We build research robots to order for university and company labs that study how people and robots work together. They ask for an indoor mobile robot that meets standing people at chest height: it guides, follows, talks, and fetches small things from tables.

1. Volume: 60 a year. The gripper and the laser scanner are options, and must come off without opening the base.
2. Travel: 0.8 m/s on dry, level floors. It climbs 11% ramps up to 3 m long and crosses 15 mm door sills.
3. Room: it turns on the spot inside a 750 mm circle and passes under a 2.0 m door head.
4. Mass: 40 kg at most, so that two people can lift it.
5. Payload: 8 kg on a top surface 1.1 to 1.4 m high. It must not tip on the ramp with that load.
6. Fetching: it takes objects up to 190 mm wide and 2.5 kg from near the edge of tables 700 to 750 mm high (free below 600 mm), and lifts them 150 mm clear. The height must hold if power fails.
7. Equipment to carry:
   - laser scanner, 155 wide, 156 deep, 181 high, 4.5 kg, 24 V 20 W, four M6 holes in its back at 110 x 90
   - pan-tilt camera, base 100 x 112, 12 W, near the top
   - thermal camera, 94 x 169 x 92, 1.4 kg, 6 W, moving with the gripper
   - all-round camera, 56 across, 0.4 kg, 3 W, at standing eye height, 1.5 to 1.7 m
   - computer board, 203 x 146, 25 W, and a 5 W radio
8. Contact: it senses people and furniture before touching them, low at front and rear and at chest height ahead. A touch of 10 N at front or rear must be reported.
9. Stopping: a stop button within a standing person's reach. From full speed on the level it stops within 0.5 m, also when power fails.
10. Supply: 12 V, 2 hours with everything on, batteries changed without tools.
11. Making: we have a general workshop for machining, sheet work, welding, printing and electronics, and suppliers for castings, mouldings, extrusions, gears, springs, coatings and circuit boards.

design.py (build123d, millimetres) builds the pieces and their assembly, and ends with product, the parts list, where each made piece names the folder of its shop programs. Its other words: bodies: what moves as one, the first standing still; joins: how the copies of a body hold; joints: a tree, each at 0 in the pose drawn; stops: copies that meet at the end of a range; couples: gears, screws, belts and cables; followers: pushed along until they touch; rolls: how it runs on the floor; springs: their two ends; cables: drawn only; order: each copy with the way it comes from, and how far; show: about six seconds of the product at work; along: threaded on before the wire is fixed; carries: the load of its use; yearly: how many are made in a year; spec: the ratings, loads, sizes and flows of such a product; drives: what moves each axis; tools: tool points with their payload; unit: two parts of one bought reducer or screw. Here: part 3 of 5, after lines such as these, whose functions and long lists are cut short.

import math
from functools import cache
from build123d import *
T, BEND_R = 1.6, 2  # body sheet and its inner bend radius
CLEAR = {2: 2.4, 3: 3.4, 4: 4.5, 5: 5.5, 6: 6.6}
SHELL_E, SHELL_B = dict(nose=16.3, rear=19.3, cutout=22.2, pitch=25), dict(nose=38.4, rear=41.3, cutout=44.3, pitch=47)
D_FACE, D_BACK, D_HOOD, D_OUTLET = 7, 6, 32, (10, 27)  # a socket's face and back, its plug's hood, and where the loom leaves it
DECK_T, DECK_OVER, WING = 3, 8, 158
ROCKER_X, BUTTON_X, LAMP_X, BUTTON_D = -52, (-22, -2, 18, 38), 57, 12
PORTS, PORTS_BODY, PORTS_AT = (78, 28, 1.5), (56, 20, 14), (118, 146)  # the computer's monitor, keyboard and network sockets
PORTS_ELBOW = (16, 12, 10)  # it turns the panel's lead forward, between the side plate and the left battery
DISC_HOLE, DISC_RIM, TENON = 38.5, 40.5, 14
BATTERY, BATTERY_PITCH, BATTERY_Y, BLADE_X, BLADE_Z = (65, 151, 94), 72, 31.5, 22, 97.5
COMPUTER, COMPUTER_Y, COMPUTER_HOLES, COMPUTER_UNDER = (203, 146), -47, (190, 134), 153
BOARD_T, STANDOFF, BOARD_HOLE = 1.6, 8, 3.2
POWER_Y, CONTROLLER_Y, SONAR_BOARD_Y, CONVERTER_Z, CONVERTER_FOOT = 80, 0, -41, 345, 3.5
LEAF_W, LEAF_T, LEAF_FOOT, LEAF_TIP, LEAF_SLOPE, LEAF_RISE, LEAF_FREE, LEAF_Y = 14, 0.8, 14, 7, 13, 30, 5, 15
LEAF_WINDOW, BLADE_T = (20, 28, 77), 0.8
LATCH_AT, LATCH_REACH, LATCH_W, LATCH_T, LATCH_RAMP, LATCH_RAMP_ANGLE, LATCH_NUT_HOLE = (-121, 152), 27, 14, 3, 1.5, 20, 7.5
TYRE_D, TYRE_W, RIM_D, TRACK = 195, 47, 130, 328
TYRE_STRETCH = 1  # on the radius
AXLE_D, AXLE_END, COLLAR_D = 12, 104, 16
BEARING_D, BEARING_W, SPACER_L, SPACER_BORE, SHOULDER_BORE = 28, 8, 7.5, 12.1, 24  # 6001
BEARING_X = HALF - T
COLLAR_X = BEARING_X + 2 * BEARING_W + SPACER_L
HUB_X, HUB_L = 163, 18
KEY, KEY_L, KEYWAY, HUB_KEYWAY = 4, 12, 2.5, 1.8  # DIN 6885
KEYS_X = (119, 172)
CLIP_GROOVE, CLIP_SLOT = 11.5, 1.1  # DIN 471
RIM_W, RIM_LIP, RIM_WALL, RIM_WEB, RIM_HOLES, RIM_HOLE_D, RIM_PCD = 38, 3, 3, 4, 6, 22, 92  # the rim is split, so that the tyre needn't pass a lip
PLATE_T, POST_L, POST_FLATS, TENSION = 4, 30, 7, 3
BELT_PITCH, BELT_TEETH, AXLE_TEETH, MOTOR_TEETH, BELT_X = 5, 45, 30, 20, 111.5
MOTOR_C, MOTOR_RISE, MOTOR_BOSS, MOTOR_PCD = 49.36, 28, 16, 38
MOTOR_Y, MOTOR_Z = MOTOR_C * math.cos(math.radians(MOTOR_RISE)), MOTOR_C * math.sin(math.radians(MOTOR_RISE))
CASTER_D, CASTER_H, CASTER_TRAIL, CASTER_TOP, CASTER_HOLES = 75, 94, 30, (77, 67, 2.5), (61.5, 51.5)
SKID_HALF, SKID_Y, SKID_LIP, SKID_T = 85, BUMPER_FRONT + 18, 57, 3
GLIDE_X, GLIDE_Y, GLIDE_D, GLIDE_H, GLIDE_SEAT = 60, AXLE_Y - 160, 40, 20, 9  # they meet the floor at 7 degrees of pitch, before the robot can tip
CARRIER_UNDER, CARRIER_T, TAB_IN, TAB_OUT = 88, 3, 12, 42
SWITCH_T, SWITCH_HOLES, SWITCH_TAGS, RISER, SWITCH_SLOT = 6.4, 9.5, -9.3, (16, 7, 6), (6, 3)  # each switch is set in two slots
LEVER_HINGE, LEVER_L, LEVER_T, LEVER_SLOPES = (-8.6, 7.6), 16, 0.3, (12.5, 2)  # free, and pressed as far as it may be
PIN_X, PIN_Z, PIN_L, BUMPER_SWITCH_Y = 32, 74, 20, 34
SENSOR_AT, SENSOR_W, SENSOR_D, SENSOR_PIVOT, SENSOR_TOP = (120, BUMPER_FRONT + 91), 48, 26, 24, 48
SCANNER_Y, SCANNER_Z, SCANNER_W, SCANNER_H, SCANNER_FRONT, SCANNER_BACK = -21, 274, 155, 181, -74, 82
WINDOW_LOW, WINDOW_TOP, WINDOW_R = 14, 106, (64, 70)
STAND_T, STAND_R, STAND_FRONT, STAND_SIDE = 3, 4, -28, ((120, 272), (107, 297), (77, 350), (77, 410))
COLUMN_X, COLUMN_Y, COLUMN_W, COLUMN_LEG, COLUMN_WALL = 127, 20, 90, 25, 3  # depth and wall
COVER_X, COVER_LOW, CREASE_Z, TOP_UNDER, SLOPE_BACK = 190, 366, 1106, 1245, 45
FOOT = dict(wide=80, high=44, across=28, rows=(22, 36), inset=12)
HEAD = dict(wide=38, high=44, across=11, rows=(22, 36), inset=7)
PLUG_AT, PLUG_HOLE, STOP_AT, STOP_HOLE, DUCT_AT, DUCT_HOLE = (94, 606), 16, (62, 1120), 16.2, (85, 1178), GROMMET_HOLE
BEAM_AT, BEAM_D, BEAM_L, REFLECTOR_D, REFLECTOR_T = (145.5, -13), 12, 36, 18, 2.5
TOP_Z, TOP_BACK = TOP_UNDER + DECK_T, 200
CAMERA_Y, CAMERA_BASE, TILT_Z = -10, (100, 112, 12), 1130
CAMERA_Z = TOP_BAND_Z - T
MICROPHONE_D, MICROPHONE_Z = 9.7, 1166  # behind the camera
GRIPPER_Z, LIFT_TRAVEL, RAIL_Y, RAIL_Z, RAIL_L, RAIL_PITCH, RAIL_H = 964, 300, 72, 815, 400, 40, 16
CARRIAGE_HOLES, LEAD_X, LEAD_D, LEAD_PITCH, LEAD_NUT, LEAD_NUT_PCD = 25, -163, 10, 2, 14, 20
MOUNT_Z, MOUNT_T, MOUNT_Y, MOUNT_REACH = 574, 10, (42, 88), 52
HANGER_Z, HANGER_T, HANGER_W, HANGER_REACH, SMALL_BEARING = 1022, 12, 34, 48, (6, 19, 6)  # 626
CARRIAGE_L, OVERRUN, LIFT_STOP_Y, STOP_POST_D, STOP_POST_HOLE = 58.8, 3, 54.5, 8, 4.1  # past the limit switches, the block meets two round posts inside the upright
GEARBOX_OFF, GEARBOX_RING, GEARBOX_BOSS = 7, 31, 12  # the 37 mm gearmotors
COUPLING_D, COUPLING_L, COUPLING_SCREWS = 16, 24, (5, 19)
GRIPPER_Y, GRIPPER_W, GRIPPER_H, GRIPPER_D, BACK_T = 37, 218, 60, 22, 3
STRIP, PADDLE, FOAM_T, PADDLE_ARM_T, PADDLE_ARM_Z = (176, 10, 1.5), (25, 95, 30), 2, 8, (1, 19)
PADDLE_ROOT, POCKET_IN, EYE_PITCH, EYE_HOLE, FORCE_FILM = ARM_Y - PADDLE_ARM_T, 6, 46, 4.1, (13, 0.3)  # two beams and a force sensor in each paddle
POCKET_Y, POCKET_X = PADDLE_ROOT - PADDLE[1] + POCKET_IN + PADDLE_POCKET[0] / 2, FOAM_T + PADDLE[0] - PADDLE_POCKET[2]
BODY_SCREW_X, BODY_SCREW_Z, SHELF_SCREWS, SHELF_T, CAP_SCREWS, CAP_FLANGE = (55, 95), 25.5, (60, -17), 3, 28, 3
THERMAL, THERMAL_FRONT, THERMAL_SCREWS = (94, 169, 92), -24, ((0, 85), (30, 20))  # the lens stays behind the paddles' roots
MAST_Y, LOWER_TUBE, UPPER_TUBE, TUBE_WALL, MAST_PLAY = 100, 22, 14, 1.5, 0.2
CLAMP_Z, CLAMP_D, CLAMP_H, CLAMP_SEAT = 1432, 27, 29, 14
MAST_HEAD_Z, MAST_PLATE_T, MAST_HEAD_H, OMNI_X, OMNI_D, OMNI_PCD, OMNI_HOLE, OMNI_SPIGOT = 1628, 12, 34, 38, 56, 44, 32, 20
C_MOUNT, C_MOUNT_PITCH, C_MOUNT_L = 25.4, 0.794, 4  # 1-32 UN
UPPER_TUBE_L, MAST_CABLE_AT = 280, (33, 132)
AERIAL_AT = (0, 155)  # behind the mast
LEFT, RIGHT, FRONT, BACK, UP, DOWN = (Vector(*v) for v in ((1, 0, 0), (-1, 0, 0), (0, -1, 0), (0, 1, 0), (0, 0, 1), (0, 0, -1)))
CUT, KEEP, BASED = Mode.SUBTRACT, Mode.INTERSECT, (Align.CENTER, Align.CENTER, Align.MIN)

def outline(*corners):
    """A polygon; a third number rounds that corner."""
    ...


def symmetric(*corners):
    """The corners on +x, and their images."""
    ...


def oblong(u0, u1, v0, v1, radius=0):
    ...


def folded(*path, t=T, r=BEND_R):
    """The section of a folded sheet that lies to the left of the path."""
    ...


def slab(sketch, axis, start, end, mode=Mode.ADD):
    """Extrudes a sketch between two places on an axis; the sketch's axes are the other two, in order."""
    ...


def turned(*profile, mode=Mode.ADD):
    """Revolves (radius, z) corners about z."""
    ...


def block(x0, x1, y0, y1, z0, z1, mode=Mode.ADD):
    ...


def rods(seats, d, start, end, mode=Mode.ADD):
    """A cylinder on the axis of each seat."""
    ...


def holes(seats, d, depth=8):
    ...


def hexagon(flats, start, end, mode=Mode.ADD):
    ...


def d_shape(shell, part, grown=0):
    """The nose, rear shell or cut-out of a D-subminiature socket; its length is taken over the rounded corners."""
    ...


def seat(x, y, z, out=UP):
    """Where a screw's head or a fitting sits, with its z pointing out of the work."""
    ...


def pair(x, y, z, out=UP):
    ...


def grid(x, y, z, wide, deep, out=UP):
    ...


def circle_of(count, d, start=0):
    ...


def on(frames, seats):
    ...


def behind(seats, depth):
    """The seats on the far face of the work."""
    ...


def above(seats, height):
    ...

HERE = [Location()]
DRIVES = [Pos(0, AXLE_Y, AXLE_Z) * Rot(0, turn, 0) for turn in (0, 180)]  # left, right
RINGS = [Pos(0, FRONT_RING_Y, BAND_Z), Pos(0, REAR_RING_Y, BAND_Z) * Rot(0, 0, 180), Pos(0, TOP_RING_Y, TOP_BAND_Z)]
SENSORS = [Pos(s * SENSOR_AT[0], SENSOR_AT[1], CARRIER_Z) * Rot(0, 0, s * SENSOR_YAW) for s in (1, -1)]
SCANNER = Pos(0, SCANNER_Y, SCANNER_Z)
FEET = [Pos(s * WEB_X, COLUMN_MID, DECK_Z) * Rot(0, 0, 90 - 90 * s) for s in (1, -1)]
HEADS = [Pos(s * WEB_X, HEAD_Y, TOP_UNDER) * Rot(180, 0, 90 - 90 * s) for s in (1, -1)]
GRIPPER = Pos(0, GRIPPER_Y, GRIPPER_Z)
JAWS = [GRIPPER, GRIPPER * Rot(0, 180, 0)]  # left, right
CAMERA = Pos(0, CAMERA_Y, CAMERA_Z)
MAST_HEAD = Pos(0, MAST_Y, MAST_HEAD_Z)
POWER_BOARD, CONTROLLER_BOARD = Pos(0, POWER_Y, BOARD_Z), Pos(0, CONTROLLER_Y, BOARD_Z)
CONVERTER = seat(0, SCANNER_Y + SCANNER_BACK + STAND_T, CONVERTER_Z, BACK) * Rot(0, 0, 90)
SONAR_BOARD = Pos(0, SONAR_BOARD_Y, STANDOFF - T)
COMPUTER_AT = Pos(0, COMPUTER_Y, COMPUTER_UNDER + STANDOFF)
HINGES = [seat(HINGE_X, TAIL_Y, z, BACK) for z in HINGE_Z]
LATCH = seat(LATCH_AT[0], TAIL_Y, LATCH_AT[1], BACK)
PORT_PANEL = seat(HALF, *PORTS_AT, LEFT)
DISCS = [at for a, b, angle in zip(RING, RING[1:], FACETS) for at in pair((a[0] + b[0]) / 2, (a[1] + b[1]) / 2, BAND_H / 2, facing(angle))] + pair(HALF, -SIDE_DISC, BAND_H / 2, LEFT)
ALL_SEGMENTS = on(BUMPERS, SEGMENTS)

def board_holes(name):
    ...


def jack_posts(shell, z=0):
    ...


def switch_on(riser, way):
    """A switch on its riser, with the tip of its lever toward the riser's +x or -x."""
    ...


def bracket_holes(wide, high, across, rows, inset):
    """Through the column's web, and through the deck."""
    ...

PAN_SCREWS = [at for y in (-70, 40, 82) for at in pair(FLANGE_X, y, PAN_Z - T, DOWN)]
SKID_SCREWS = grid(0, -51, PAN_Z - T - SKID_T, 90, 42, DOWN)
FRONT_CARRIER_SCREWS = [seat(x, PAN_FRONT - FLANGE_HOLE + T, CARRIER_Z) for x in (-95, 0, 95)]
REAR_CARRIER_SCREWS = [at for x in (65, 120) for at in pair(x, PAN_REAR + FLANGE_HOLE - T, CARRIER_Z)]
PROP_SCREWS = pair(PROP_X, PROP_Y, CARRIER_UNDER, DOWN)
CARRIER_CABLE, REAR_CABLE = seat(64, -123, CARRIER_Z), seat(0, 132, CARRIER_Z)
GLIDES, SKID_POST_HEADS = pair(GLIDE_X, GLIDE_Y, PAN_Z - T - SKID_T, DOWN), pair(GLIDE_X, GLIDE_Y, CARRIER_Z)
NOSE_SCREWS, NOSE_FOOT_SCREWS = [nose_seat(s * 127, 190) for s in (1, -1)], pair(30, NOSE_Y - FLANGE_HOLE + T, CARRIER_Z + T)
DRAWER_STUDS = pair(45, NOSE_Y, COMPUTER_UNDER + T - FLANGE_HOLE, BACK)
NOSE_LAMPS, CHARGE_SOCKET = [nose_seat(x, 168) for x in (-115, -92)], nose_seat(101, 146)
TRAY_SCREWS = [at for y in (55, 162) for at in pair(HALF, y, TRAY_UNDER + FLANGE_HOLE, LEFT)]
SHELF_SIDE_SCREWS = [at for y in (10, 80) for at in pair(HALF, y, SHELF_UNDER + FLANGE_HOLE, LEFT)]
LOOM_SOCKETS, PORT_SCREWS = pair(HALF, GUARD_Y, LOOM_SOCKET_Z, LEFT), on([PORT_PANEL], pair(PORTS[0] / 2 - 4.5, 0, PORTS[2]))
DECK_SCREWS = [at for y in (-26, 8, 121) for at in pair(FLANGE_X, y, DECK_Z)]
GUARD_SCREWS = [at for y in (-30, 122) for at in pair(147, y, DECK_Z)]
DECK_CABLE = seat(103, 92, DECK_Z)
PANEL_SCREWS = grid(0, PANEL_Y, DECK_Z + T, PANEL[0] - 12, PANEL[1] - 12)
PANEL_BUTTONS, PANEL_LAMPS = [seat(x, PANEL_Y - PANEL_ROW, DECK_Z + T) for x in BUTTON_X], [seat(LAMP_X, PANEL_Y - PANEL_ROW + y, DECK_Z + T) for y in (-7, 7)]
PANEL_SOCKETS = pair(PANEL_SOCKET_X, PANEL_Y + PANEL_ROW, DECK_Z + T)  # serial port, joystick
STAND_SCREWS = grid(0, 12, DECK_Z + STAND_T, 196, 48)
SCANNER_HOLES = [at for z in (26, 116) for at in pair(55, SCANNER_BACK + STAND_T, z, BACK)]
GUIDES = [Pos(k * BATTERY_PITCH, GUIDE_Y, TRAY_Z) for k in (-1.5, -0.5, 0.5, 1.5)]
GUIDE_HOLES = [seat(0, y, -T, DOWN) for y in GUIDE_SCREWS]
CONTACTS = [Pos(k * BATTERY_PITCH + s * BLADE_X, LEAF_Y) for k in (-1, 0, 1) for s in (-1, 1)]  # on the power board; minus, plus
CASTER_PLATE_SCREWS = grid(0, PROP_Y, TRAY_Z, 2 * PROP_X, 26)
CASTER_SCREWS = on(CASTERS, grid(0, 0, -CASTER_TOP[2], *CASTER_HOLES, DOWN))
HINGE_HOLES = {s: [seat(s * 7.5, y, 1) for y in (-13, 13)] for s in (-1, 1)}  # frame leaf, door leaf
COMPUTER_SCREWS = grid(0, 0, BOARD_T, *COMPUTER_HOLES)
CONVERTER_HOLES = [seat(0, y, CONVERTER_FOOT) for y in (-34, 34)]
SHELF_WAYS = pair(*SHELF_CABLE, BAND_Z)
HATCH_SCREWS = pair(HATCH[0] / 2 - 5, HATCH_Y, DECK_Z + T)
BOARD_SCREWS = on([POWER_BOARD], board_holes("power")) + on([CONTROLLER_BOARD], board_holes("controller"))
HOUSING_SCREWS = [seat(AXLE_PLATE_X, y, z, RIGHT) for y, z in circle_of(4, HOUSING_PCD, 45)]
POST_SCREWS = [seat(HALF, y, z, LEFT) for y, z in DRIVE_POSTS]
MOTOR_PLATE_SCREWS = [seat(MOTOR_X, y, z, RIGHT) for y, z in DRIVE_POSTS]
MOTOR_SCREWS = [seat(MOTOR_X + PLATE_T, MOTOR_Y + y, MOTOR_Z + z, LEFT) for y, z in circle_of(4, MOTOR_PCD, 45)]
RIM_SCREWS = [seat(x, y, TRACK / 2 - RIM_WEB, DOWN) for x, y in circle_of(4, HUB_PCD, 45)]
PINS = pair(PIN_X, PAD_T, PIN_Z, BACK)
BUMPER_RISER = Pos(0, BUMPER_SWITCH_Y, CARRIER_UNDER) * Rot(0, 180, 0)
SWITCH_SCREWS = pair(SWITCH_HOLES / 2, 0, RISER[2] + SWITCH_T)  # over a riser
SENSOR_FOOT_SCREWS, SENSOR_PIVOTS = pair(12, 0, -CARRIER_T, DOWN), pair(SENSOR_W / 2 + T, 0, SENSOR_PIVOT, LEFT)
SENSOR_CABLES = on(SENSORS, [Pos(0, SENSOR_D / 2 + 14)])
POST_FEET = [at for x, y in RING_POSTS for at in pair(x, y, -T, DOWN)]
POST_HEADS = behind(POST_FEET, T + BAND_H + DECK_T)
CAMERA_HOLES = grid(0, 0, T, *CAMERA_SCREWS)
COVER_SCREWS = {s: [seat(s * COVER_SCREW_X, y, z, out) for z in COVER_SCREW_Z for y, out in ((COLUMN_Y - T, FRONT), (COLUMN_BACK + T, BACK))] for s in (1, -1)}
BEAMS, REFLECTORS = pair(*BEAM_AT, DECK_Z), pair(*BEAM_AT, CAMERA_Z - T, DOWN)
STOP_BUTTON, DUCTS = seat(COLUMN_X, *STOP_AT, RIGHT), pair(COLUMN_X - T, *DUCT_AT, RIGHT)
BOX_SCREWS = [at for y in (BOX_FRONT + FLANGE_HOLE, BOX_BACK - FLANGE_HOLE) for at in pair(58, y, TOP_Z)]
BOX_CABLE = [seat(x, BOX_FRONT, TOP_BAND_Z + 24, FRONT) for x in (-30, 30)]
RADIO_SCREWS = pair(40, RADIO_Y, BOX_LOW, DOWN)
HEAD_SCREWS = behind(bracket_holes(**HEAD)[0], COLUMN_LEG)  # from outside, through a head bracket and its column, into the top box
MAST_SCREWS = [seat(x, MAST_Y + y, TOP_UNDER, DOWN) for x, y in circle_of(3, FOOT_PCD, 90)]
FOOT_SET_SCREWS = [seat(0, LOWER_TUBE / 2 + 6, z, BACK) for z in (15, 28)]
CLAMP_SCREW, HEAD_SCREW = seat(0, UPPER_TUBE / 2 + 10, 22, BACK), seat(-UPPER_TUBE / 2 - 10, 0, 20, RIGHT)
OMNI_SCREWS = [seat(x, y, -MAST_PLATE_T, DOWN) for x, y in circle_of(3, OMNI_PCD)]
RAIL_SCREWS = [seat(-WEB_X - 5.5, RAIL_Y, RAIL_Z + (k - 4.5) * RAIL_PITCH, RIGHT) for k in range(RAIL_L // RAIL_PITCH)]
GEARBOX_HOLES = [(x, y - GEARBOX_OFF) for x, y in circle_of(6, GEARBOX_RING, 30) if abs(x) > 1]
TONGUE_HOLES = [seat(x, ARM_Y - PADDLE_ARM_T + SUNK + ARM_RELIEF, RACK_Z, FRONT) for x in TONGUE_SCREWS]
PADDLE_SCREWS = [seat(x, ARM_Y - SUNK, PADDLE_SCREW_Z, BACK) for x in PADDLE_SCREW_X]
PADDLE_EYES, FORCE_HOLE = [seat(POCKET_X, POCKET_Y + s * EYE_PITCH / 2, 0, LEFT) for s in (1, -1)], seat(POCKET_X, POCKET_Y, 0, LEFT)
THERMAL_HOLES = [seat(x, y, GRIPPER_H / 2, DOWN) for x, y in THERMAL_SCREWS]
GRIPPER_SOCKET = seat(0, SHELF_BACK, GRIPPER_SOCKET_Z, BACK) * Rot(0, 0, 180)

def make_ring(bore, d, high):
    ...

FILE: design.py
def make_latch_nut():
    with BuildPart() as nut:
        turned((2, -1.5), (LATCH_NUT_HOLE / 2, -1.5), (LATCH_NUT_HOLE / 2, 0), (4.5, 0), (4.5, 4.4, 1), (2, 4.4))
    return nut.part


@cache
def make_stud():
    with BuildPart() as stud:
        turned((0, 0), (1.5, 0), (1.5, 7.64), (1.15, 8), (0, 8))
    return stud.part


def make_insert():
    with BuildPart() as insert:
        turned((2, -6), (2.5, -6), (2.5, 0), (2, 0))
    return insert.part


@cache
def make_post(length):
    with BuildPart() as post:
        hexagon(POST_FLATS, 0, length)
        rods(HERE, 4, 0, 10, CUT)
        rods(HERE, 4, length - 10, length, CUT)
    return post.part


@cache
def make_grommet(hole, bore, panel):
    with BuildPart() as grommet:
        rim = hole / 2 + 1.5
        turned((bore / 2, 2, 0.4), (rim, 2, 0.8), (rim, 0), (hole / 2, 0), (hole / 2, -panel), (rim - 0.3, -panel), (hole / 2 - 0.8, -panel - 2), (bore / 2, -panel - 2))
    return grommet.part


def make_outer_ring(bore, d, wide):
    """A ball bearing's outer ring with its shields."""
    inner, race = bore / 2 + (d - bore) * 0.16 + 0.1, d / 2 - (d - bore) * 0.14
    with BuildPart() as ring:
        turned((inner, 0.4), (race, 0.4), (race, 0), (d / 2 - 0.3, 0), (d / 2, 0.3), (d / 2, wide - 0.3), (d / 2 - 0.3, wide), (race, wide), (race, wide - 0.4), (inner, wide - 0.4))
    return ring.part


def make_inner_ring(bore, d, wide):
    return make_ring(bore, bore + (d - bore) * 0.32, wide)


def make_circlip():
    inner = CLIP_GROOVE / 2
    with BuildPart() as clip:
        with BuildSketch():
            with Locations((0, 0.36)):
                Circle(inner + 1.44)
            with Locations((0, -inner - 1)):
                Rectangle(10, 4)
            Circle(inner + 3.3, mode=KEEP)
            Circle(inner, mode=CUT)
            Rectangle(3.3, 20, align=(Align.CENTER, Align.MAX), mode=CUT)
            with Locations((-3.3, -6.6), (3.3, -6.6)):
                Circle(0.85, mode=CUT)
        extrude(amount=1)
    return clip.part


def make_key():
    with BuildPart() as key:
        with BuildSketch():
            SlotOverall(KEY_L, KEY)
        extrude(amount=KEY)
    return key.part


def make_tie_mount():
    loop = [seat(0, 0, 8, LEFT)]
    with BuildPart() as mount:
        slab(oblong(-9.5, 9.5, -9.5, 9.5, 2), "z", 0, 3)
        rods(loop, 11, -1.25, 1.25)
        rods(loop, 9, -1.25, 1.25, CUT)
    return mount.part


def make_glide():
    with BuildPart() as glide:
        turned((CLEAR[4] / 2, 0), (GLIDE_D / 2, 0), (GLIDE_D / 2, GLIDE_H, 10), (4.5, GLIDE_H), (4.5, GLIDE_SEAT), (CLEAR[4] / 2, GLIDE_SEAT))
    return glide.part


def make_marker_ring():
    with BuildPart() as ring:
        Torus(13 / 2 + 1, 1)  # stretched onto the tube, to mark its setting
    return ring.part


def make_hole_plug():
    shank, finger = PLUG_HOLE / 2 - 0.05, PLUG_HOLE / 2 - 1.2
    with BuildPart() as plug:
        turned((0, 1.6), (4, 1.6, 20), (10, 0.6), (10, 0), (shank, 0), (shank, -COLUMN_WALL), (shank + 0.4, -3.8), (shank - 0.5, -9), (finger, -9), (finger, 0), (0, 0))
        with Locations((0, 0, -9)):
            with PolarLocations(shank, 6):
                Box(4, 1.8, 8.2, align=BASED, mode=CUT)
    return plug.part


def make_tube_plug():
    with BuildPart() as plug:
        bore = UPPER_TUBE / 2 - TUBE_WALL
        ribs = [corner for z in (-2, -5, -8) for corner in ((bore - 0.3, z), (bore + 0.3, z), (bore - 0.3, z - 1.5))]
        turned((0, 2), (UPPER_TUBE / 2, 2, 1), (UPPER_TUBE / 2, 0), (bore - 0.3, 0), *ribs, (0, ribs[-1][1]))
    return plug.part


def hinge_leaf(side, knuckles):
    with BuildPart() as leaf:
        block(side * 2.3, side * 12.5, -20, 20, 0, 1)
        for low, high in knuckles:
            block(0, side * 2.4, low, high, 0, 1)
            rods([seat(0, 0, 2.1, BACK)], 4.2, low, high)
        holes(HINGE_HOLES[side], 3.3)
        rods([seat(0, 0, 2.1, BACK)], 2.2 if side < 0 else 2.26, -20, 20, Mode.ADD if side < 0 else CUT)
    return leaf.part


def make_frame_leaf():
    return hinge_leaf(-1, [(-20, -6.67), (6.67, 20)])


def make_door_leaf():
    return hinge_leaf(1, [(-6.6, 6.6)])


# ---------------------------------------------------------------- bought drive parts

def make_tyre():
    rim, crown, half, bead = RIM_D / 2, TYRE_D / 2, TYRE_W / 2, RIM_W / 2 - RIM_LIP
    side = [(rim - TYRE_STRETCH, bead), (rim + RIM_LIP + 0.3, bead), (rim + RIM_LIP + 0.3, half - 3), (rim + 10, half, 8), (crown, half, 13)]
    with BuildPart() as tyre:
        turned(*side, *[(c[0], -c[1], *c[2:]) for c in side[::-1]])
        for z in (-7, 0, 7):  # tread grooves
            turned((crown - 1.5, z - 0.8), (crown + 1, z - 0.8), (crown + 1, z + 0.8), (crown - 1.5, z + 0.8), mode=CUT)
    return tyre.part


def make_wheel_motor():
    with BuildPart() as motor:
        turned((0, -131), (17, -131, 2), (17, -113), (20, -113, 1.5), (20, -35), (25.5, -35, 1.5), (25.5, 0), (MOTOR_BOSS / 2, 0), (MOTOR_BOSS / 2, 3), (4.05, 3), (4.05, -10), (0, -10))
        block(-21, -15, -8, 8, -128, -118)  # keyed socket for the motor and its encoder
        holes([seat(x, y, 0) for x, y in circle_of(4, MOTOR_PCD, 45)], 4, 8)
    return motor.part


def make_wheel_motor_shaft():
    with BuildPart() as shaft:
        turned((0, -9.9), (4, -9.9), (4, 28), (3.5, 28.5), (0, 28.5))
        block(3.5, 5, -4, 4, 12, 29, CUT)
    return shaft.part


def pulley(teeth, flange, hub, hub_l, bore, screw):
    """AT5, with its teeth from z = 1.5 to 13.5 and its hub above them."""
    radius = teeth * BELT_PITCH / (2 * math.pi) - 0.61
    with BuildPart() as part:
        with BuildSketch(Plane.XY.offset(1.5)):
            Circle(radius)
            with PolarLocations(radius, teeth):
                Polygon((0.3, 2.05), (-1.3, 1.35), (-1.3, -1.35), (0.3, -2.05), align=None, mode=CUT)
        extrude(amount=12)
        rods([Location(), Pos(0, 0, 13.5)], flange, 0, 1.5)
        rods(HERE, hub, 15, 15 + hub_l)
        rods(HERE, bore, 0, 15 + hub_l, CUT)
        rods([seat(0, 0, 15 + hub_l / 2, LEFT)], screw, 0, hub, CUT)
        if bore == AXLE_D:
            block(0, bore / 2 + HUB_KEYWAY, -KEY / 2, KEY / 2, 0, 15 + hub_l, CUT)
    return part.part


def make_axle_pulley():
    return pulley(AXLE_TEETH, 51, 34, 8, AXLE_D, 4)


def make_motor_pulley():
    return pulley(MOTOR_TEETH, 36, 23, 6, 8, 4)


BELT_R = [n * BELT_PITCH / (2 * math.pi) for n in (AXLE_TEETH, MOTOR_TEETH)]
BELT_LEAN = math.asin((BELT_R[0] - BELT_R[1]) / MOTOR_C)
BELT_RUN = MOTOR_C * math.cos(BELT_LEAN)

def on_belt(s, h):
    """The point s along the belt from the top of the axle's pulley, h outside the pitch line; the motor lies on +x."""
    (r1, r2), a = BELT_R, BELT_LEAN
    wrap = r2 * (math.pi - 2 * a)
    if s < BELT_RUN:
        return (r1 + h) * math.sin(a) + s * math.cos(a), (r1 + h) * math.cos(a) - s * math.sin(a)
    if s < BELT_RUN + wrap:
        turn = math.pi / 2 - a - (s - BELT_RUN) / r2
        return MOTOR_C + (r2 + h) * math.cos(turn), (r2 + h) * math.sin(turn)
    s -= BELT_RUN + wrap
    if s < BELT_RUN:
        return MOTOR_C + (r2 + h) * math.sin(a) - s * math.cos(a), -(r2 + h) * math.cos(a) - s * math.sin(a)
    turn = a - math.pi / 2 - (s - BELT_RUN) / r1
    return (r1 + h) * math.cos(turn), (r1 + h) * math.sin(turn)


def make_belt():
    tooth = [(-1.8, -0.6), (-1.25, -1.8), (1.25, -1.8), (1.8, -0.6)]
    with BuildPart() as belt:
        with BuildSketch(Plane.XY.offset(-5)):
            with BuildLine():
                top = [on_belt(s, 0.9) for s in (0, BELT_RUN)]
                low = [(x, -y) for x, y in top]
                Line(*top)
                ThreePointArc(top[1], (MOTOR_C + BELT_R[1] + 0.9, 0), low[1])
                Line(*low[::-1])
                ThreePointArc(low[0], (-BELT_R[0] - 0.9, 0), top[0])
            make_face()
            Polygon(*[on_belt((k + 0.5) * BELT_PITCH + u, h) for k in range(BELT_TEETH) for u, h in tooth][::-1], align=None, mode=CUT)
        extrude(amount=10)
    return belt.part


def make_caster_top():
    wide, deep, thick = CASTER_TOP
    with BuildPart() as top:
        slab(oblong(-wide / 2, wide / 2, -deep / 2, deep / 2, 6), "z", -thick, 0)
        turned((0, -thick), (18, -thick), (23, -6), (5, -6), (5, -13.2), (7.4, -13.2), (5, -15.4), (0, -15.4))  # upper race and king pin
        holes(grid(0, 0, 0, *CASTER_HOLES), CLEAR[6])
    return top.part


CASTER_AXLE = seat(0, CASTER_TRAIL, CASTER_D / 2 - CASTER_H, LEFT)


def make_caster_fork():
    crown, axle = -10.5, CASTER_D / 2 - CASTER_H
    with BuildPart() as fork:
        slab(folded((18.5, axle - 12), (18.5, crown), (-18.5, crown), (-18.5, axle - 12), t=2.5, r=3), "y", -25, 45)
        slab(outline((-24, crown), (24, crown), (CASTER_TRAIL + 14, axle - 11, 10), (CASTER_TRAIL - 8, axle - 11, 8), (-24, crown - 9)), "x", -20, 20, KEEP)
        turned((5.1, crown), (25, crown), (23, -6.1), (5.1, -6.1))  # lower race
        rods(HERE, 10.2, -15, 0, CUT)
        rods([CASTER_AXLE], 8, -18.5, 18.5)
        rods(above([CASTER_AXLE], 18.5) + behind([CASTER_AXLE], 18.5), 13, 0, 4)
    return fork.part


def make_caster_wheel():
    side = [(4.1, 15.8), (9, 15.8), (9, 5), (25, 5), (25, 12.5), (CASTER_D / 2, 12.5, 4)]
    with BuildPart() as wheel:
        turned(*side, *[(c[0], -c[1], *c[2:]) for c in side[::-1]])
    return wheel.part


def make_gearmotor():
    """The 37 mm gearmotor of the lift and of the paddles."""
    middle = [Pos(0, -GEARBOX_OFF)]
    with BuildPart() as motor:
        rods(middle, 37, -22, 0)
        rods(middle, 34.5, -52.8, -22)
        rods(middle, 32, -65.8, -52.8)
        rods(HERE, GEARBOX_BOSS, 0, 6)
        rods(HERE, 6.1, -5, 6, CUT)
        holes([seat(x, y, 0) for x, y in GEARBOX_HOLES], 3, 4)
    return motor.part


def make_gearmotor_shaft():
    with BuildPart() as shaft:
        turned((0, -4.9), (3, -4.9), (3, 20.6), (2.6, 21), (0, 21))
        block(-3, 3, 2.5, 4, 9, 21, CUT)
    return shaft.part


def rail_section(play):
    wide, waist = 7.5 + play, 6.3 + play
    return outline(*symmetric((wide, -play), (wide, 4.5), (waist, 5.8), (waist, 6.8), (wide, 8), (wide, 10 + play)))


def make_rail():
    with BuildPart() as rail:
        slab(rail_section(0), "x", -RAIL_L / 2, RAIL_L / 2)
        with Locations((0, 0, 10)):
            with GridLocations(RAIL_PITCH, 1, len(RAIL_SCREWS), 1):
                CounterBoreHole(1.75, 3, 4.5)
    return rail.part


def make_carriage():
    with BuildPart() as carriage:
        block(-21.7, 21.7, -16, 16, 4, RAIL_H)
        block(-CARRIAGE_L / 2, CARRIAGE_L / 2, -15.5, 15.5, 4, RAIL_H - 0.6)
        slab(rail_section(0.15), "x", -30, 30, CUT)
        holes(grid(0, 0, RAIL_H, CARRIAGE_HOLES, CARRIAGE_HOLES), 3, 4)
    return carriage.part


LEAD_LOW, LEAD_TOP = MOUNT_Z + MOUNT_T + COUPLING_L + 2, HANGER_Z + HANGER_T - SMALL_BEARING[2]
LEAD_END = LEAD_TOP + SMALL_BEARING[2] + 9


def make_lead_screw():
    with BuildPart() as screw:
        turned((0, LEAD_LOW - 13), (3, LEAD_LOW - 13), (3, LEAD_LOW), (LEAD_D / 2, LEAD_LOW), (LEAD_D / 2, LEAD_TOP), (3, LEAD_TOP), (3, LEAD_END - 0.5), (2.5, LEAD_END), (0, LEAD_END))
        block(-3, 3, 2.5, 4, LEAD_LOW - 13, LEAD_LOW - 2, CUT)
    return screw.part


def make_lead_nut():
    with BuildPart() as nut:
        turned((LEAD_D / 2 + 0.05, -4), (13, -4), (13, 0), (LEAD_NUT / 2, 0), (LEAD_NUT / 2, 16), (LEAD_D / 2 + 0.05, 16))
        holes(pair(LEAD_NUT_PCD / 2, 0, 0), CLEAR[3])
    return nut.part


# ---------------------------------------------------------------- bought electrics

def make_battery():
    wide, long, high = BATTERY
    with BuildPart() as battery:
        slab(oblong(-wide / 2, wide / 2, 0, long, 3), "z", 0, high - 12)
        slab(oblong(0.5 - wide / 2, wide / 2 - 0.5, 0.5, long - 0.5, 3), "z", high - 12, high - 11)  # seam of the lid
        slab(oblong(-wide / 2, wide / 2, 0, long, 3), "z", high - 11, high)
        for x in (-BLADE_X, BLADE_X):  # 6.3 mm blades
            block(x - 3.15, x + 3.15, 3, 18, BLADE_Z - BLADE_T / 2, BLADE_Z + BLADE_T / 2)
            block(x - 3.15, x + 3.15, 15, 18, high, BLADE_Z)
    return battery.part


def make_pull_tab():
    """Stuck to a battery's side, and lying loose across its back."""
    side, back = BATTERY[0] / 2, BATTERY[1]
    with BuildPart() as tab:
        slab(folded((-14, back), (side, back), (side, back - 46), t=0.3, r=3), "z", 48, 78)
        holes([seat(2, back + 0.3, 63, BACK)], 20)
    return tab.part


def d_flange(shell, z):
    half = shell["pitch"] / 2 + 3
    slab(oblong(-half, half, -6.25, 6.25, 1), "z", z, z + 1)


def make_d_socket(shell):
    with BuildPart() as socket:
        d_flange(shell, 0)
        slab(d_shape(shell, "nose"), "z", 1, D_FACE)
        slab(d_shape(shell, "rear"), "z", -D_BACK, 0)
        rods(jack_posts(shell), 5, 1, D_FACE)
        rods(jack_posts(shell), 3, -6.5, 0)
        rods(jack_posts(shell), 3, 1, D_FACE, CUT)
    return socket.part


def make_loom_plug():
    with BuildPart() as plug:
        slab(d_shape(SHELL_B, "nose", 0.6), "z", 1.5, D_FACE)
        slab(d_shape(SHELL_B, "nose", 0.1), "z", 1.5, D_FACE, CUT)
        d_flange(SHELL_B, D_FACE)
        slab(oblong(-20, 20, -7.5, 7.5, 2), "z", D_FACE + 1, D_HOOD)
        rods([seat(0, *D_OUTLET, BACK)], 9.5, -4, 0)
        holes(jack_posts(SHELL_B, D_FACE + 1), 3.2, 1)
    return plug.part


def make_port_panel():
    (wide, high, thick), (body_w, body_h, deep), (elbow_w, elbow_h, elbow_deep) = PORTS, PORTS_BODY, PORTS_ELBOW
    with BuildPart() as ports:
        slab(oblong(-wide / 2, wide / 2, -high / 2, high / 2, 2), "z", 0, thick)
        slab(oblong(-body_w / 2, body_w / 2, -body_h / 2, body_h / 2, 2), "z", -deep, 0)
        slab(oblong(-elbow_w / 2, elbow_w / 2, -elbow_h / 2, elbow_h / 2, 2), "z", -deep - elbow_deep, -deep)
        slab(Pos(-18, 0) * d_shape(SHELL_E, "nose"), "z", thick, D_FACE)  # monitor
        for y in (-4, 4):  # keyboard and mouse
            block(-5.5, 7, y - 2.5, y + 2.5, -8, thick, CUT)
        block(12, 24, -5, 5, -12, thick, CUT)  # network
        holes(on([PORT_PANEL.inverse()], PORT_SCREWS), CLEAR[3], thick)
    return ports.part


def make_microphone():
    with BuildPart() as capsule:
        rods(HERE, MICROPHONE_D, -6.2, 0.5)
        rods(pair(1.27, 0, 0), 0.5, -10.2, -6.2)
    return capsule.part


def make_computer():
    with BuildPart() as computer:
        Box(*COMPUTER, BOARD_T, align=BASED)
        block(-45, 25, -55, 5, BOARD_T, 8)  # processor and its heat sink
        for k in range(9):
            block(-45 + 8.5 * k, -43 + 8.5 * k, -55, 5, 8, 30)
        block(38, 84, -50, 30, BOARD_T, 14)  # drive
        block(-88, -58, -50, 30, BOARD_T, 16)  # frame grabber
        for x0, x1 in ((-85, -55), (-30, 0), (10, 40), (55, 85)):  # keyed sockets
            block(x0, x1, 40, 50, BOARD_T, 10)
        holes(COMPUTER_SCREWS, BOARD_HOLE)
    return computer.part


def make_converter():
    with BuildPart() as converter:
        slab(oblong(-10, 10, -39, 39, 3), "z", 0, CONVERTER_FOOT)
        slab(oblong(-22, 22, -28, 28, 3), "z", 0, 16)
        for k in range(-3, 4):
            block(6 * k - 1, 6 * k + 1, -26, 26, 16, 20)
        holes(CONVERTER_HOLES, CLEAR[3])
    return converter.part


def make_radio():
    with BuildPart() as radio:
        slab(oblong(-55, 55, -35, 35, 5), "z", 0, 24)
        rods([seat(55, 20, 12, LEFT)], 8, 0, 8)
        holes(pair(40, 0, 0, DOWN), 3, 6)
    return radio.part


@cache
def make_sonar_disc():
    with BuildPart() as disc:
        turned((0, 0.8), (DISC_RIM / 2 - 2, 0.8), (DISC_RIM / 2 - 1.5, 1.4), (DISC_RIM / 2, 1.4, 0.6), (DISC_RIM / 2, 0), (19.1, 0), (19.1, -8), (15, -11), (0, -11))
        for x in (-5, 5):
            block(x - 1.4, x + 1.4, -0.25, 0.25, -14, -11)
    return disc.part


@cache
def make_switch_case():
    with BuildPart() as case:
        block(-9.9, 9.9, -2.9, 7.3, 0, SWITCH_T)
        holes(pair(SWITCH_HOLES / 2, 0, SWITCH_T), 2.35)
        rods([Pos(*LEVER_HINGE)], 1.3, 1.3, 5.1, CUT)
        for x in (-8, 0.8, 8):
            block(x - 0.25, x + 0.25, SWITCH_TAGS, -2.9, 1.6, 4.8)
    return case.part


@cache
def make_switch_lever():
    with BuildPart() as lever:
        Cylinder(0.6, 3.6)
        Box(LEVER_L, LEVER_T, 3.6, align=(Align.MIN, Align.CENTER, Align.CENTER))
    return lever.part


def make_table_sensor():
    with BuildPart() as sensor:
        slab(outline((-SENSOR_D / 2, 8, 2), (SENSOR_D / 2, 8, 2), (SENSOR_D / 2, SENSOR_TOP, 2), (6, SENSOR_TOP), (-SENSOR_D / 2, SENSOR_TOP - 19, 3)), "x", -SENSOR_W / 2, SENSOR_W / 2)
        eye = [seat(0, -3.5, SENSOR_TOP - 9.5, Vector(0, -1, 1).normalized())]
        rods(eye, 22, -1, 3)
        rods(eye, 17, 1.5, 3, CUT)
        holes(SENSOR_PIVOTS, 4, 10)
    return sensor.part


def make_beam_sensor():
    with BuildPart() as sensor:
        turned((0, -BEAM_L), (4, -BEAM_L), (BEAM_D / 2, 4 - BEAM_L), (BEAM_D / 2, 0), (7.5, 0), (7.5, 4, 1), (5, 4), (5, 3), (0, 3))
    return sensor.part


def make_reflector():
    with BuildPart() as reflector:
        turned((0, 0), (REFLECTOR_D / 2, 0), (REFLECTOR_D / 2, REFLECTOR_T, 0.5), (0, REFLECTOR_T))
    return reflector.part


def make_stop_button():
    with BuildPart() as body:
        turned((0, -30), (7.5, -30), (7.5, -10), (8, -10), (8, 0), (10, 0), (10, 5, 1.2), (0, 5))
        for x, y in circle_of(4, 9, 45):
            block(x - 1.4, x + 1.4, y - 0.25, y + 0.25, -36, -30)
    return body.part


def make_stop_mushroom():
    with BuildPart() as head:
        turned((0, 5), (6.5, 5), (6.5, 11), (15, 11, 1.5), (15, 24, 7), (0, 24))
    return head.part


def make_rocker():
    with BuildPart() as rocker:
        block(-10.5, 10.5, -7.5, 7.5, 0, 2)
        block(-9.5, 9.5, -6.35, 6.35, -11, 0)
        slab(outline((-8.3, 2), (8.3, 2), (8.3, 5), (0, 3.2), (-8.3, 2.6)), "y", -5, 5)
        for x in (-3.5, 3.5):
            block(x - 0.4, x + 0.4, -2.4, 2.4, -17, -11)
    return rocker.part


def make_push_button():
    with BuildPart() as button:
        turned((0, -14), (BUTTON_D / 2 - 1, -14), (BUTTON_D / 2, -10), (BUTTON_D / 2, 0), (7.5, 0), (7.5, 2, 0.8), (4.5, 2), (4.5, 5, 1), (0, 5))
        for x in (-2.5, 2.5):
            block(x - 0.25, x + 0.25, -1.4, 1.4, -19, -14)
    return button.part


def make_lamp():
    with BuildPart() as lamp:
        turned((0, 0), (2.9, 0), (2.9, 1), (2.5, 1), (2.5, 8.6, 2.4), (0, 8.6))
        for x in (-1.25, 1.25):
            block(x - 0.25, x + 0.25, -0.25, 0.25, -4, 0)
    return lamp.part


def make_charge_socket():
    with BuildPart() as socket:
        turned((0, -13), (3.25, -13), (3.25, -8), (4, -8), (4, 0), (5, 0), (5, 2), (2.85, 2), (2.85, -7), (1, -7), (1, 0.5), (0, 0.5))
    return socket.part


def make_paddle_eye():
    with BuildPart() as eye:
        turned((0, -4.5), (2, -4.5), (2, 0), (2.75, 0), (2.75, 8), (0, 8))
    return eye.part


def make_force_sensor():
    wall = POCKET_X - FOAM_T
    with BuildPart() as film:
        rods(HERE, FORCE_FILM[0], -wall - FORCE_FILM[1], -wall)
        block(-1.5, 1.5, -0.3, 0.3, -wall, 5)  # its tail, through the paddle's wall
    return film.part


def make_speaker():
    with BuildPart() as speaker:
        slab(oblong(-14.5, 14.5, -31, 31, 5), "z", -3, 0)
        slab(oblong(-12, 12, -27, 27, 4), "z", -1.5, 0, CUT)
        slab(oblong(-10, 10, -20, 20, 9), "z", -7, -3)
        rods(HERE, 20, -13, -7)
    return speaker.part


# ---------------------------------------------------------------- bought scanner and cameras

def lamp_recess(top):
    return outline((-28, 142, 3), (28, 142, 3), (28, top), (-28, top))


def window_frame():
    return outline(*symmetric((73, WINDOW_LOW), (73, 63.5), (69, 63.5), (69, 68.5), (73, 68.5), (73, WINDOW_TOP)))


def make_scanner_housing():
    half = SCANNER_W / 2
    with BuildPart() as housing:
        slab(outline((SCANNER_FRONT, 0, 2), (SCANNER_BACK, 0, 3), (SCANNER_BACK, SCANNER_H, 4), (SCANNER_FRONT, SCANNER_H, 8), (SCANNER_FRONT, WINDOW_TOP, 2),
                     (8, WINDOW_TOP), (8, WINDOW_LOW), (SCANNER_FRONT, WINDOW_LOW, 2)), "x", -half, half)
        slab(oblong(-half, half, SCANNER_FRONT, SCANNER_BACK, 5), "z", 0, SCANNER_H, KEEP)
        slab(lamp_recess(SCANNER_H), "y", SCANNER_FRONT, SCANNER_FRONT + 8, CUT)
        slab(window_frame(), "y", 8, 9, CUT)
        rods([seat(s * 71, 8, 66, FRONT) for s in (1, -1)], 3, 0, 2)  # marks of the scan's plane
        for side in (1, -1):
            block(side * (half - 1), side * half, 40, 41.5, 0, SCANNER_H, CUT)  # seam of the back
            block(side * 8, side * 56, 46, 76, SCANNER_H - 3, SCANNER_H, CUT)  # wells of the two plugs
        rods(HERE, 10.2, WINDOW_TOP, WINDOW_TOP + 12, CUT)
        rods([Pos(0, 0, 22)], 66, 0, 76, CUT)
        holes(SCANNER_HOLES, 6, STAND_T + 10)
    return housing.part


def make_scanner_window():
    (low, top), wall = WINDOW_R, 2
    with BuildPart() as window:
        turned((low - wall, WINDOW_LOW), (low, WINDOW_LOW), (top, WINDOW_TOP), (top - wall, WINDOW_TOP))
        block(-top, top, 8, top, WINDOW_LOW, WINDOW_TOP, CUT)
    return window.part


def make_scanner_frame():
    with BuildPart() as frame:
        slab(window_frame(), "y", 8, 9)
        rods([Pos(0, 0, 22)], 66, 0, 76, CUT)
    return frame.part


def make_scanner_lamps():
    with BuildPart() as panel:
        slab(lamp_recess(SCANNER_H - 6), "y", SCANNER_FRONT + 7, SCANNER_FRONT + 8)
        rods([seat(x, SCANNER_FRONT + 7, 156, FRONT) for x in (-16, 0, 16)], 6, 0, 2)
    return panel.part


def make_scanner_plug():
    with BuildPart() as plug:
        slab(oblong(-23.5, 23.5, -14.5, 14.5, 2), "z", 0, 12)
        chamfer(plug.edges().group_by(Axis.Z)[-1], 1)
        rods(pair(18, 0, 12), 5, 0, 1)  # heads of its two screws
    return plug.part


def make_scanner_mirror():
    with BuildPart() as rotor:
        turned((0, 26), (30, 26), (30, 92), (5, 92), (5, WINDOW_TOP + 11.9), (0, WINDOW_TOP + 11.9))
        slab(outline((-31, 88), (31, 26), (-31, 26)), "x", -31, 31, CUT)
    return rotor.part


def make_camera_base():
    wide, deep, high = CAMERA_BASE
    with BuildPart() as base:
        slab(oblong(-wide / 2, wide / 2, -deep / 2, deep / 2, 14), "z", -high, 0)
        fillet(base.edges().group_by(Axis.Z)[0], 3)
        turned((0, -high), (15.1, -high), (15.1, 3 - high), (18.1, 3 - high), (18.1, 6 - high), (0, 6 - high), mode=CUT)  # the pan bearing
        rods([seat(0, -deep / 2, -5, FRONT)], 4, 0, 0.8)  # lamp
        holes(CAMERA_HOLES, 3, T + 6)
    return base.part


TILT_DROP = TILT_Z - CAMERA_Z
TILT_AXIS = seat(0, 0, TILT_DROP, LEFT)


def make_camera_yoke():
    high = CAMERA_BASE[2]
    with BuildPart() as yoke:
        turned((0, 5.9 - high), (18, 5.9 - high), (18, 3.1 - high), (15, 3.1 - high), (15, -high - 0.5), (41, -high - 0.5), (41, -high - 5, 2), (0, -high - 5))
        for side in (1, -1):
            slab(outline((-14, -high - 4), (14, -high - 4), (21, TILT_DROP - 19, 17), (-21, TILT_DROP - 19, 17)), "x", side * 31, side * 38)
        rods([TILT_AXIS], 16.2, -35, 35, CUT)
        block(-31, 31, 8, 14, -high - 22, -high - 4)  # the duct of the head's cable
    return yoke.part


def make_camera_head():
    lens = [seat(0, 0, TILT_DROP, FRONT)]
    with BuildPart() as head:
        with BuildSketch(Plane.XZ):
            with Locations((0, TILT_DROP)):
                RectangleRounded(61, 52, 24)
        extrude(amount=29, both=True)
        fillet(head.edges().group_by(Axis.Y)[0] + head.edges().group_by(Axis.Y)[-1], 7)
        rods([TILT_AXIS], 16, -34.9, 34.9)
        rods(lens, 34, 25, 30, CUT)
    return head.part


def make_lens(d, high):
    with BuildPart() as lens:
        turned((0, 0), (d / 2, 0), (d / 2, high), (d / 2 - 3, high), (d / 2 - 5, high - 3), (d / 5, high - 2.2), (0, high - 2))
    return lens.part


THERMAL_LENS = seat(-5, THERMAL_FRONT, GRIPPER_H / 2 + SHELF_T + 43, FRONT)


def make_thermal_camera():
    (wide, long, high), low = THERMAL, GRIPPER_H / 2 + SHELF_T
    with BuildPart() as camera:
        slab(oblong(-wide / 2, wide / 2, low, low + high, 5), "y", THERMAL_FRONT, THERMAL_FRONT + long)
        chamfer(camera.edges().group_by(Axis.Y)[0] + camera.edges().group_by(Axis.Y)[-1], 1.5)
        for side in (1, -1):  # cooling grooves
            for k in range(5):
                block(side * (wide / 2 - 1.5), side * wide / 2, THERMAL_FRONT + 49, THERMAL_FRONT + 149, low + 22 + 11 * k, low + 26 + 11 * k, CUT)
        holes(THERMAL_HOLES, 6, SHELF_T + 8)
    return camera.part


OMNI_H, OMNI_PLUG_X, OMNI_PLUG_H, OMNI_TUBE = 114, 10, 16, (-87, -42)


def make_omni_camera():
    radius = OMNI_D / 2
    with BuildPart() as camera:
        turned((C_MOUNT / 2, 0), (radius, 0, 1), (radius, OMNI_H - 6, 4), (radius - 10, OMNI_H), (0, OMNI_H), (0, 8), (C_MOUNT / 2, 8))
        holes(OMNI_SCREWS, 3, MAST_PLATE_T + 6)
    return camera.part


def make_omni_plug():
    with BuildPart() as plug:
        turned((0, 0), (7, 0), (7, OMNI_PLUG_H - 6), (4.5, OMNI_PLUG_H), (0, OMNI_PLUG_H))
    return plug.part


def make_omni_neck():
    """The lens hangs free in the hole of the mast's head, with its shoulder on the camera."""
    barrel, under = OMNI_HOLE / 2 - 1, -MAST_PLATE_T - 1
    with BuildPart() as neck:
        turned((0, C_MOUNT_L), (C_MOUNT / 2, C_MOUNT_L), (C_MOUNT / 2, 0), (barrel, 0), (barrel, under), (18, under), (18, -26), (OMNI_SPIGOT / 2, -26), (OMNI_SPIGOT / 2, -19), (0, -19))
    return neck.part


def make_omni_cap():
    """Open in the middle: the lens looks down through it at the mirror."""
    with BuildPart() as cap:
        turned((8, -20), (OMNI_SPIGOT / 2, -20), (OMNI_SPIGOT / 2, -26), (13, -26), (26, -38), (26, OMNI_TUBE[1]), (24, OMNI_TUBE[1]), (24, -39), (8, -28))
    return cap.part


def make_omni_mirror():
    """Convex, with a needle against reflections in the clear tube."""
    low = OMNI_TUBE[0]
    with BuildPart() as optic:
        turned((0, -44), (1, -44), (2, low + 12), (12, low + 10, 24), (24, low), (27, low), (27, low - 9, 4), (0, low - 13))
    return optic.part


def make_aerial():
    with BuildPart() as aerial:
        turned((0, -12), (4, -12), (4, 0), (6.5, 0), (6.5, 18), (5, 22), (4, 85, 3), (0, 85))
    return aerial.part


# ---------------------------------------------------------------- where the fasteners and repeated fittings go

PLACES = {}  # piece: [(job, body, place)]; the job of a pressed-in fastener is its sheet
SIDES = {1: "left", -1: "right"}


def use(piece, job, seats, body="base"):
    PLACES.setdefault(piece, []).extend((job, body, at) for at in seats)


def places(piece):
    return [at for _, _, at in PLACES[piece]]


def half(seats, side):
    return [at for at in seats if at.position.X * side > 0]


def button(m, length, job, seats, body="base"):
    use(f"Button screw M{m}x{length}", job, seats, body)


def cap(m, length, job, seats, body="base"):
    use(f"Cap screw M{m}x{length}", job, seats, body)


def clinched(m, length, job, seats, stack, sheet, body="base"):
    """Screws through a stack of sheets into nuts that are pressed into the last; a dict gives a sheet for each side."""
    button(m, length, job, seats, body)
    for side, name in sheet.items() if isinstance(sheet, dict) else [(0, sheet)]:
        use(f"Clinch nut M{m}", name, behind(half(seats, side) if side else seats, stack), body)


def stood_off(job, seats, sheet):
    button(3, 6, job, seats)
    use("Standoff", sheet, above(seats, -BOARD_T - STANDOFF))


def bolted_switch(n, riser, wall):
    """Two screws through the slots in a wall, the riser and the switch."""
    heads = behind(on([riser], pair(SWITCH_HOLES / 2, 0, 0)), wall)
    use("Washer M2", f"switch {n} washers", heads)
    cap(2, 20, f"switch {n} screws", above(heads, 0.3))
    use("Nut M2", f"switch {n} nuts", on([riser], SWITCH_SCREWS))


def d_socket(piece, job, at, shell, wall, body="base"):
    use(piece, job, [at], body)
    use("Nut M3", f"{job} nuts", behind(on([at], jack_posts(shell)), wall), body)


def plugged(job, at, wall, body="base"):
    """A loom's socket in a wall, and its plug."""
    d_socket("Loom socket", f"{job} socket", at, SHELL_B, wall, body)
    use("Loom plug", f"{job} plug", [at], body)
    button(3, 6, f"{job} plug screws", on([at], jack_posts(SHELL_B, D_FACE + 1)), body)


SIDE_PLATES = {1: "Left side-1", -1: "Right side-1"}
clinched(4, 8, "skid", SKID_SCREWS, SKID_T + T, "Floor pan-1")
clinched(4, 8, "carriers", FRONT_CARRIER_SCREWS + REAR_CARRIER_SCREWS, CARRIER_T + T, "Floor pan-1")
clinched(4, 8, "nose", NOSE_SCREWS, 2 * T, SIDE_PLATES)
clinched(4, 8, "nose", NOSE_FOOT_SCREWS, T + CARRIER_T, "Front carrier-1")
clinched(3, 6, "ports", PORT_SCREWS, PORTS[2] + T, "Left side-1")
clinched(4, 8, "deck", DECK_SCREWS, DECK_T + T, SIDE_PLATES)
clinched(4, 10, "scanner bracket", STAND_SCREWS, STAND_T + DECK_T, "Base deck-1")
clinched(4, 8, "top deck", BOX_SCREWS, DECK_T + T, "Top box-1")
clinched(3, 6, "frame leaves", on(HINGES, HINGE_HOLES[-1]), 1 + T, "Left side-1")
clinched(3, 6, "door leaves", on(HINGES, HINGE_HOLES[1]), 1 + T, "Battery door-1", "door")
for _k, _sensor in enumerate(SENSORS, 1):
    clinched(3, 8, f"sensor foot {_k}", on([_sensor], SENSOR_FOOT_SCREWS), CARRIER_T + T, f"Sensor bracket-{_k}")
    button(4, 8, f"sensor pivots {_k}", on([_sensor], SENSOR_PIVOTS))
stood_off("computer", on([COMPUTER_AT], COMPUTER_SCREWS), "Computer tray-1")
stood_off("boards", BOARD_SCREWS, "Board shelf-1")
use("Stud", "Nose cover-1", DRAWER_STUDS)
use("Lock nut M3", "drawer", above(DRAWER_STUDS, 2 * T))
button(3, 8, "contacts", on([POWER_BOARD], behind(CONTACTS, LEAF_T)))
use("Lock nut M3", "contact nuts", on([POWER_BOARD], above(CONTACTS, BOARD_T)))
button(3, 6, "converter", on([CONVERTER], CONVERTER_HOLES))
use("Skid post", "skid posts", behind(GLIDES, SKID_T))
use("Glide", "glides", GLIDES)
button(4, 20, "glide screws", above(GLIDES, GLIDE_SEAT))
button(4, 10, "skid post heads", SKID_POST_HEADS)
button(3, 10, "guides", on(GUIDES, GUIDE_HOLES))
button(4, 8, "caster plate", CASTER_PLATE_SCREWS)
use("Washer M6", "caster washers", CASTER_SCREWS)
button(6, 10, "caster", above(CASTER_SCREWS, 1.6))
button(4, 12, "props", PROP_SCREWS)
use("Spacer", "Rear carrier-1", above(PROP_SCREWS, CARRIER_UNDER - CASTER_H))
button(4, 12, "latch", above([LATCH], LATCH_T + 0.5))
button(4, 8, "guards", GUARD_SCREWS)
button(3, 6, "panel", PANEL_SCREWS)
button(3, 6, "hatch", HATCH_SCREWS)
button(6, 12, "scanner", on([SCANNER], SCANNER_HOLES))
button(3, 6, "camera", on([CAMERA], CAMERA_HOLES))
button(3, 6, "radio", RADIO_SCREWS)
button(4, 8, "mast", MAST_SCREWS)
button(5, 12, "feet", on(FEET, bracket_holes(**FOOT)[1]))
button(5, 30, "heads", on(HEADS, HEAD_SCREWS))
use("Clinch nut M5", "box nuts", behind(on(HEADS, HEAD_SCREWS), COLUMN_LEG + T))
button(5, 12, "top deck", on(HEADS, bracket_holes(**HEAD)[1]))
use("Set screw M4x6", "mast foot", on([Pos(0, MAST_Y, TOP_Z)], FOOT_SET_SCREWS))
use("Thumb screw", "mast clamp", [Pos(0, MAST_Y, CLAMP_Z) * CLAMP_SCREW])
use("Thumb screw", "mast head", [MAST_HEAD * HEAD_SCREW])
use("Thin nut M8", "charge socket", behind([CHARGE_SOCKET], T))
use("Thin nut M8", "aerial", [seat(*AERIAL_AT, TOP_UNDER, DOWN)])
use("Lamp", "Nose cover-1", above(NOSE_LAMPS, -T - 1))
use("Lamp", "Control panel-1", above(PANEL_LAMPS, -T - 1))
use("Push button", "buttons", PANEL_BUTTONS)
use("Button nut", "button nuts", behind(PANEL_BUTTONS, T))
use("Grommet", "Top box-1", BOX_CABLE)
use("Deck grommet", "Front carrier-1", [CARRIER_CABLE, *SENSOR_CABLES])
use("Deck grommet", "Rear carrier-1", [REAR_CABLE])
use("Deck grommet", "Base deck-1", [DECK_CABLE])
use("Deck grommet", "Top deck-1", [seat(*MAST_CABLE_AT, TOP_Z)])
use("Shelf grommet", "Board shelf-1", SHELF_WAYS)
use("Duct grommet", "ducts", DUCTS)
use("Beam sensor", "beams", BEAMS)
use("Beam nut", "beam nuts", on(behind(BEAMS, DECK_T), [Rot(0, 0, 30)]))
for _at in PANEL_SOCKETS:
    d_socket("Panel socket", "panel sockets", _at, SHELL_E, T)
plugged("gripper", GRIPPER * GRIPPER_SOCKET, SHELF_T, "gripper")

# The pulleys stand with their grooves under the belt's teeth. Set screws in turning pieces take thread locker
BELT_FRAME = Location(Plane((0, 0, 0), (0, MOTOR_Y, MOTOR_Z), LEFT))
AXLE_FRAME = BELT_FRAME * Rot(0, 0, 90 - math.degrees(BELT_LEAN) + 180 / AXLE_TEETH)
ROTOR_FRAME = BELT_FRAME * Pos(MOTOR_C, 0, 0) * Rot(0, 0, 90 - math.degrees(BELT_LEAN - (BELT_RUN - BELT_PITCH / 2) / BELT_R[1]))

PULLEY_X, BEARINGS_X = BELT_X - 7.5, (BEARING_X, COLLAR_X - BEARING_W)
AXLES, ROTORS = on(DRIVES, [AXLE_FRAME]), on(DRIVES, [ROTOR_FRAME])

for (_s, _side), _drive, _axle, _rotor in zip(SIDES.items(), DRIVES, AXLES, ROTORS):
    _k, _wheel = (3 - _s) // 2, f"{_side} wheel"
    clinched(4, 8, f"{_side} side", half(PAN_SCREWS, _s), 2 * T, SIDE_PLATES[_s])
    clinched(4, 8, f"{_side} tray", half(TRAY_SCREWS, _s), 2 * T, "Battery tray-1")
    clinched(4, 8, f"{_side} shelf", half(SHELF_SIDE_SCREWS, _s), 2 * T, "Board shelf-1")
    plugged(_side, LOOM_SOCKETS[_k - 1], T)
    use("Insert", f"Wheel guard-{_k}", above(half(GUARD_SCREWS, _s), -DECK_T))
    button(4, 12, f"{_side} housing", on([_drive], HOUSING_SCREWS))
    button(4, 12, f"{_side} posts", on([_drive], POST_SCREWS))
    button(4, 10, f"{_side} motor plate", on([_drive], MOTOR_PLATE_SCREWS))
    button(4, 10, f"{_side} motor", on([_drive], MOTOR_SCREWS))
    use("Drive post", f"{_side} drive posts", above(on([_drive], MOTOR_PLATE_SCREWS), -PLATE_T - POST_L))
    for _job, _x in zip(("pulley key", "hub key"), KEYS_X):
        use("Key", f"{_side} {_job}", [_axle * Location(Plane((AXLE_D / 2 - KEYWAY, 0, _x), UP, LEFT))], _wheel)
    use("Set screw M4x8", f"{_side} axle pulley", [_axle * seat(AXLE_D / 2 - KEYWAY + KEY + 8, 0, PULLEY_X + 19, LEFT)], _wheel)
    use("Set screw M4x8", f"{_side} motor pulley", [_rotor * seat(3.5 + 8, 0, PULLEY_X + 18, LEFT)], f"{_side} motor")
    button(4, 16, f"{_side} rim", on([_axle], RIM_SCREWS), _wheel)
    use("Hub washer", f"{_side} hub washer", [_axle * Pos(0, 0, HUB_X + HUB_L)], _wheel)
    use("Spring washer M5", f"{_side} hub lock", [_axle * Pos(0, 0, HUB_X + HUB_L + 1)], _wheel)
    button(5, 12, f"{_side} hub", above(places("Spring washer M5")[-1:], 1.6), _wheel)
    button(5, 12, f"{_side} foot", on([FEET[_k - 1]], bracket_holes(**FOOT)[0]))
    button(3, 6, f"{_side} cover", COVER_SCREWS[_s])
    cap(3, 25, f"{_side} tongue", on([JAWS[_k - 1]], TONGUE_HOLES), f"{_side} paddle")
    use("Paddle eye", f"{_side} eyes", on([JAWS[_k - 1]], PADDLE_EYES), f"{_side} paddle")
    use("Force sensor", f"{_side} force", [JAWS[_k - 1] * FORCE_HOLE], f"{_side} paddle")
    cap(3, 12, f"{_side} paddle", on([JAWS[_k - 1]], PADDLE_SCREWS), f"{_side} paddle")

for _k, _ring in enumerate(RINGS, 1):
    use("Sonar disc", f"discs {_k}", on([_ring], DISCS))
    use("Push-on ring", f"disc rings {_k}", behind(on([_ring], DISCS), T))
    use("Sonar post", f"sonar posts {_k}", behind(on([_ring], POST_FEET), T))
    if _ring is RINGS[2]:  # through the reflectors' arms
        button(4, 10, f"post feet {_k}", above(on([_ring], POST_FEET), T))
    else:
        button(4, 8, f"post feet {_k}", on([_ring], POST_FEET))
    button(4, 10, f"post heads {_k}", on([_ring], POST_HEADS))
    stood_off(f"sonar board {_k}", on([_ring * SONAR_BOARD], board_holes("sonar")), f"Sonar floor-{_k}")

for _k, _segment in enumerate(ALL_SEGMENTS, 1):
    _pins = on([_segment], PINS)
    use("Bumper pin", f"Bumper segment-{_k}", _pins, f"bumper {_k}")
    use("Bumper bush", f"bumper bushes {_k}", behind(_pins, -PIN_L))
    use("Bumper spring", f"bumper springs {_k}", above(_pins, T))
    button(3, 6, f"bumper bridge {_k}", above(_pins, PIN_L + T), f"bumper {_k}")
BUMPER_RISERS = on(ALL_SEGMENTS, [BUMPER_RISER])
BUMPER_SWITCHES = [switch_on(at, 1) for at in BUMPER_RISERS]
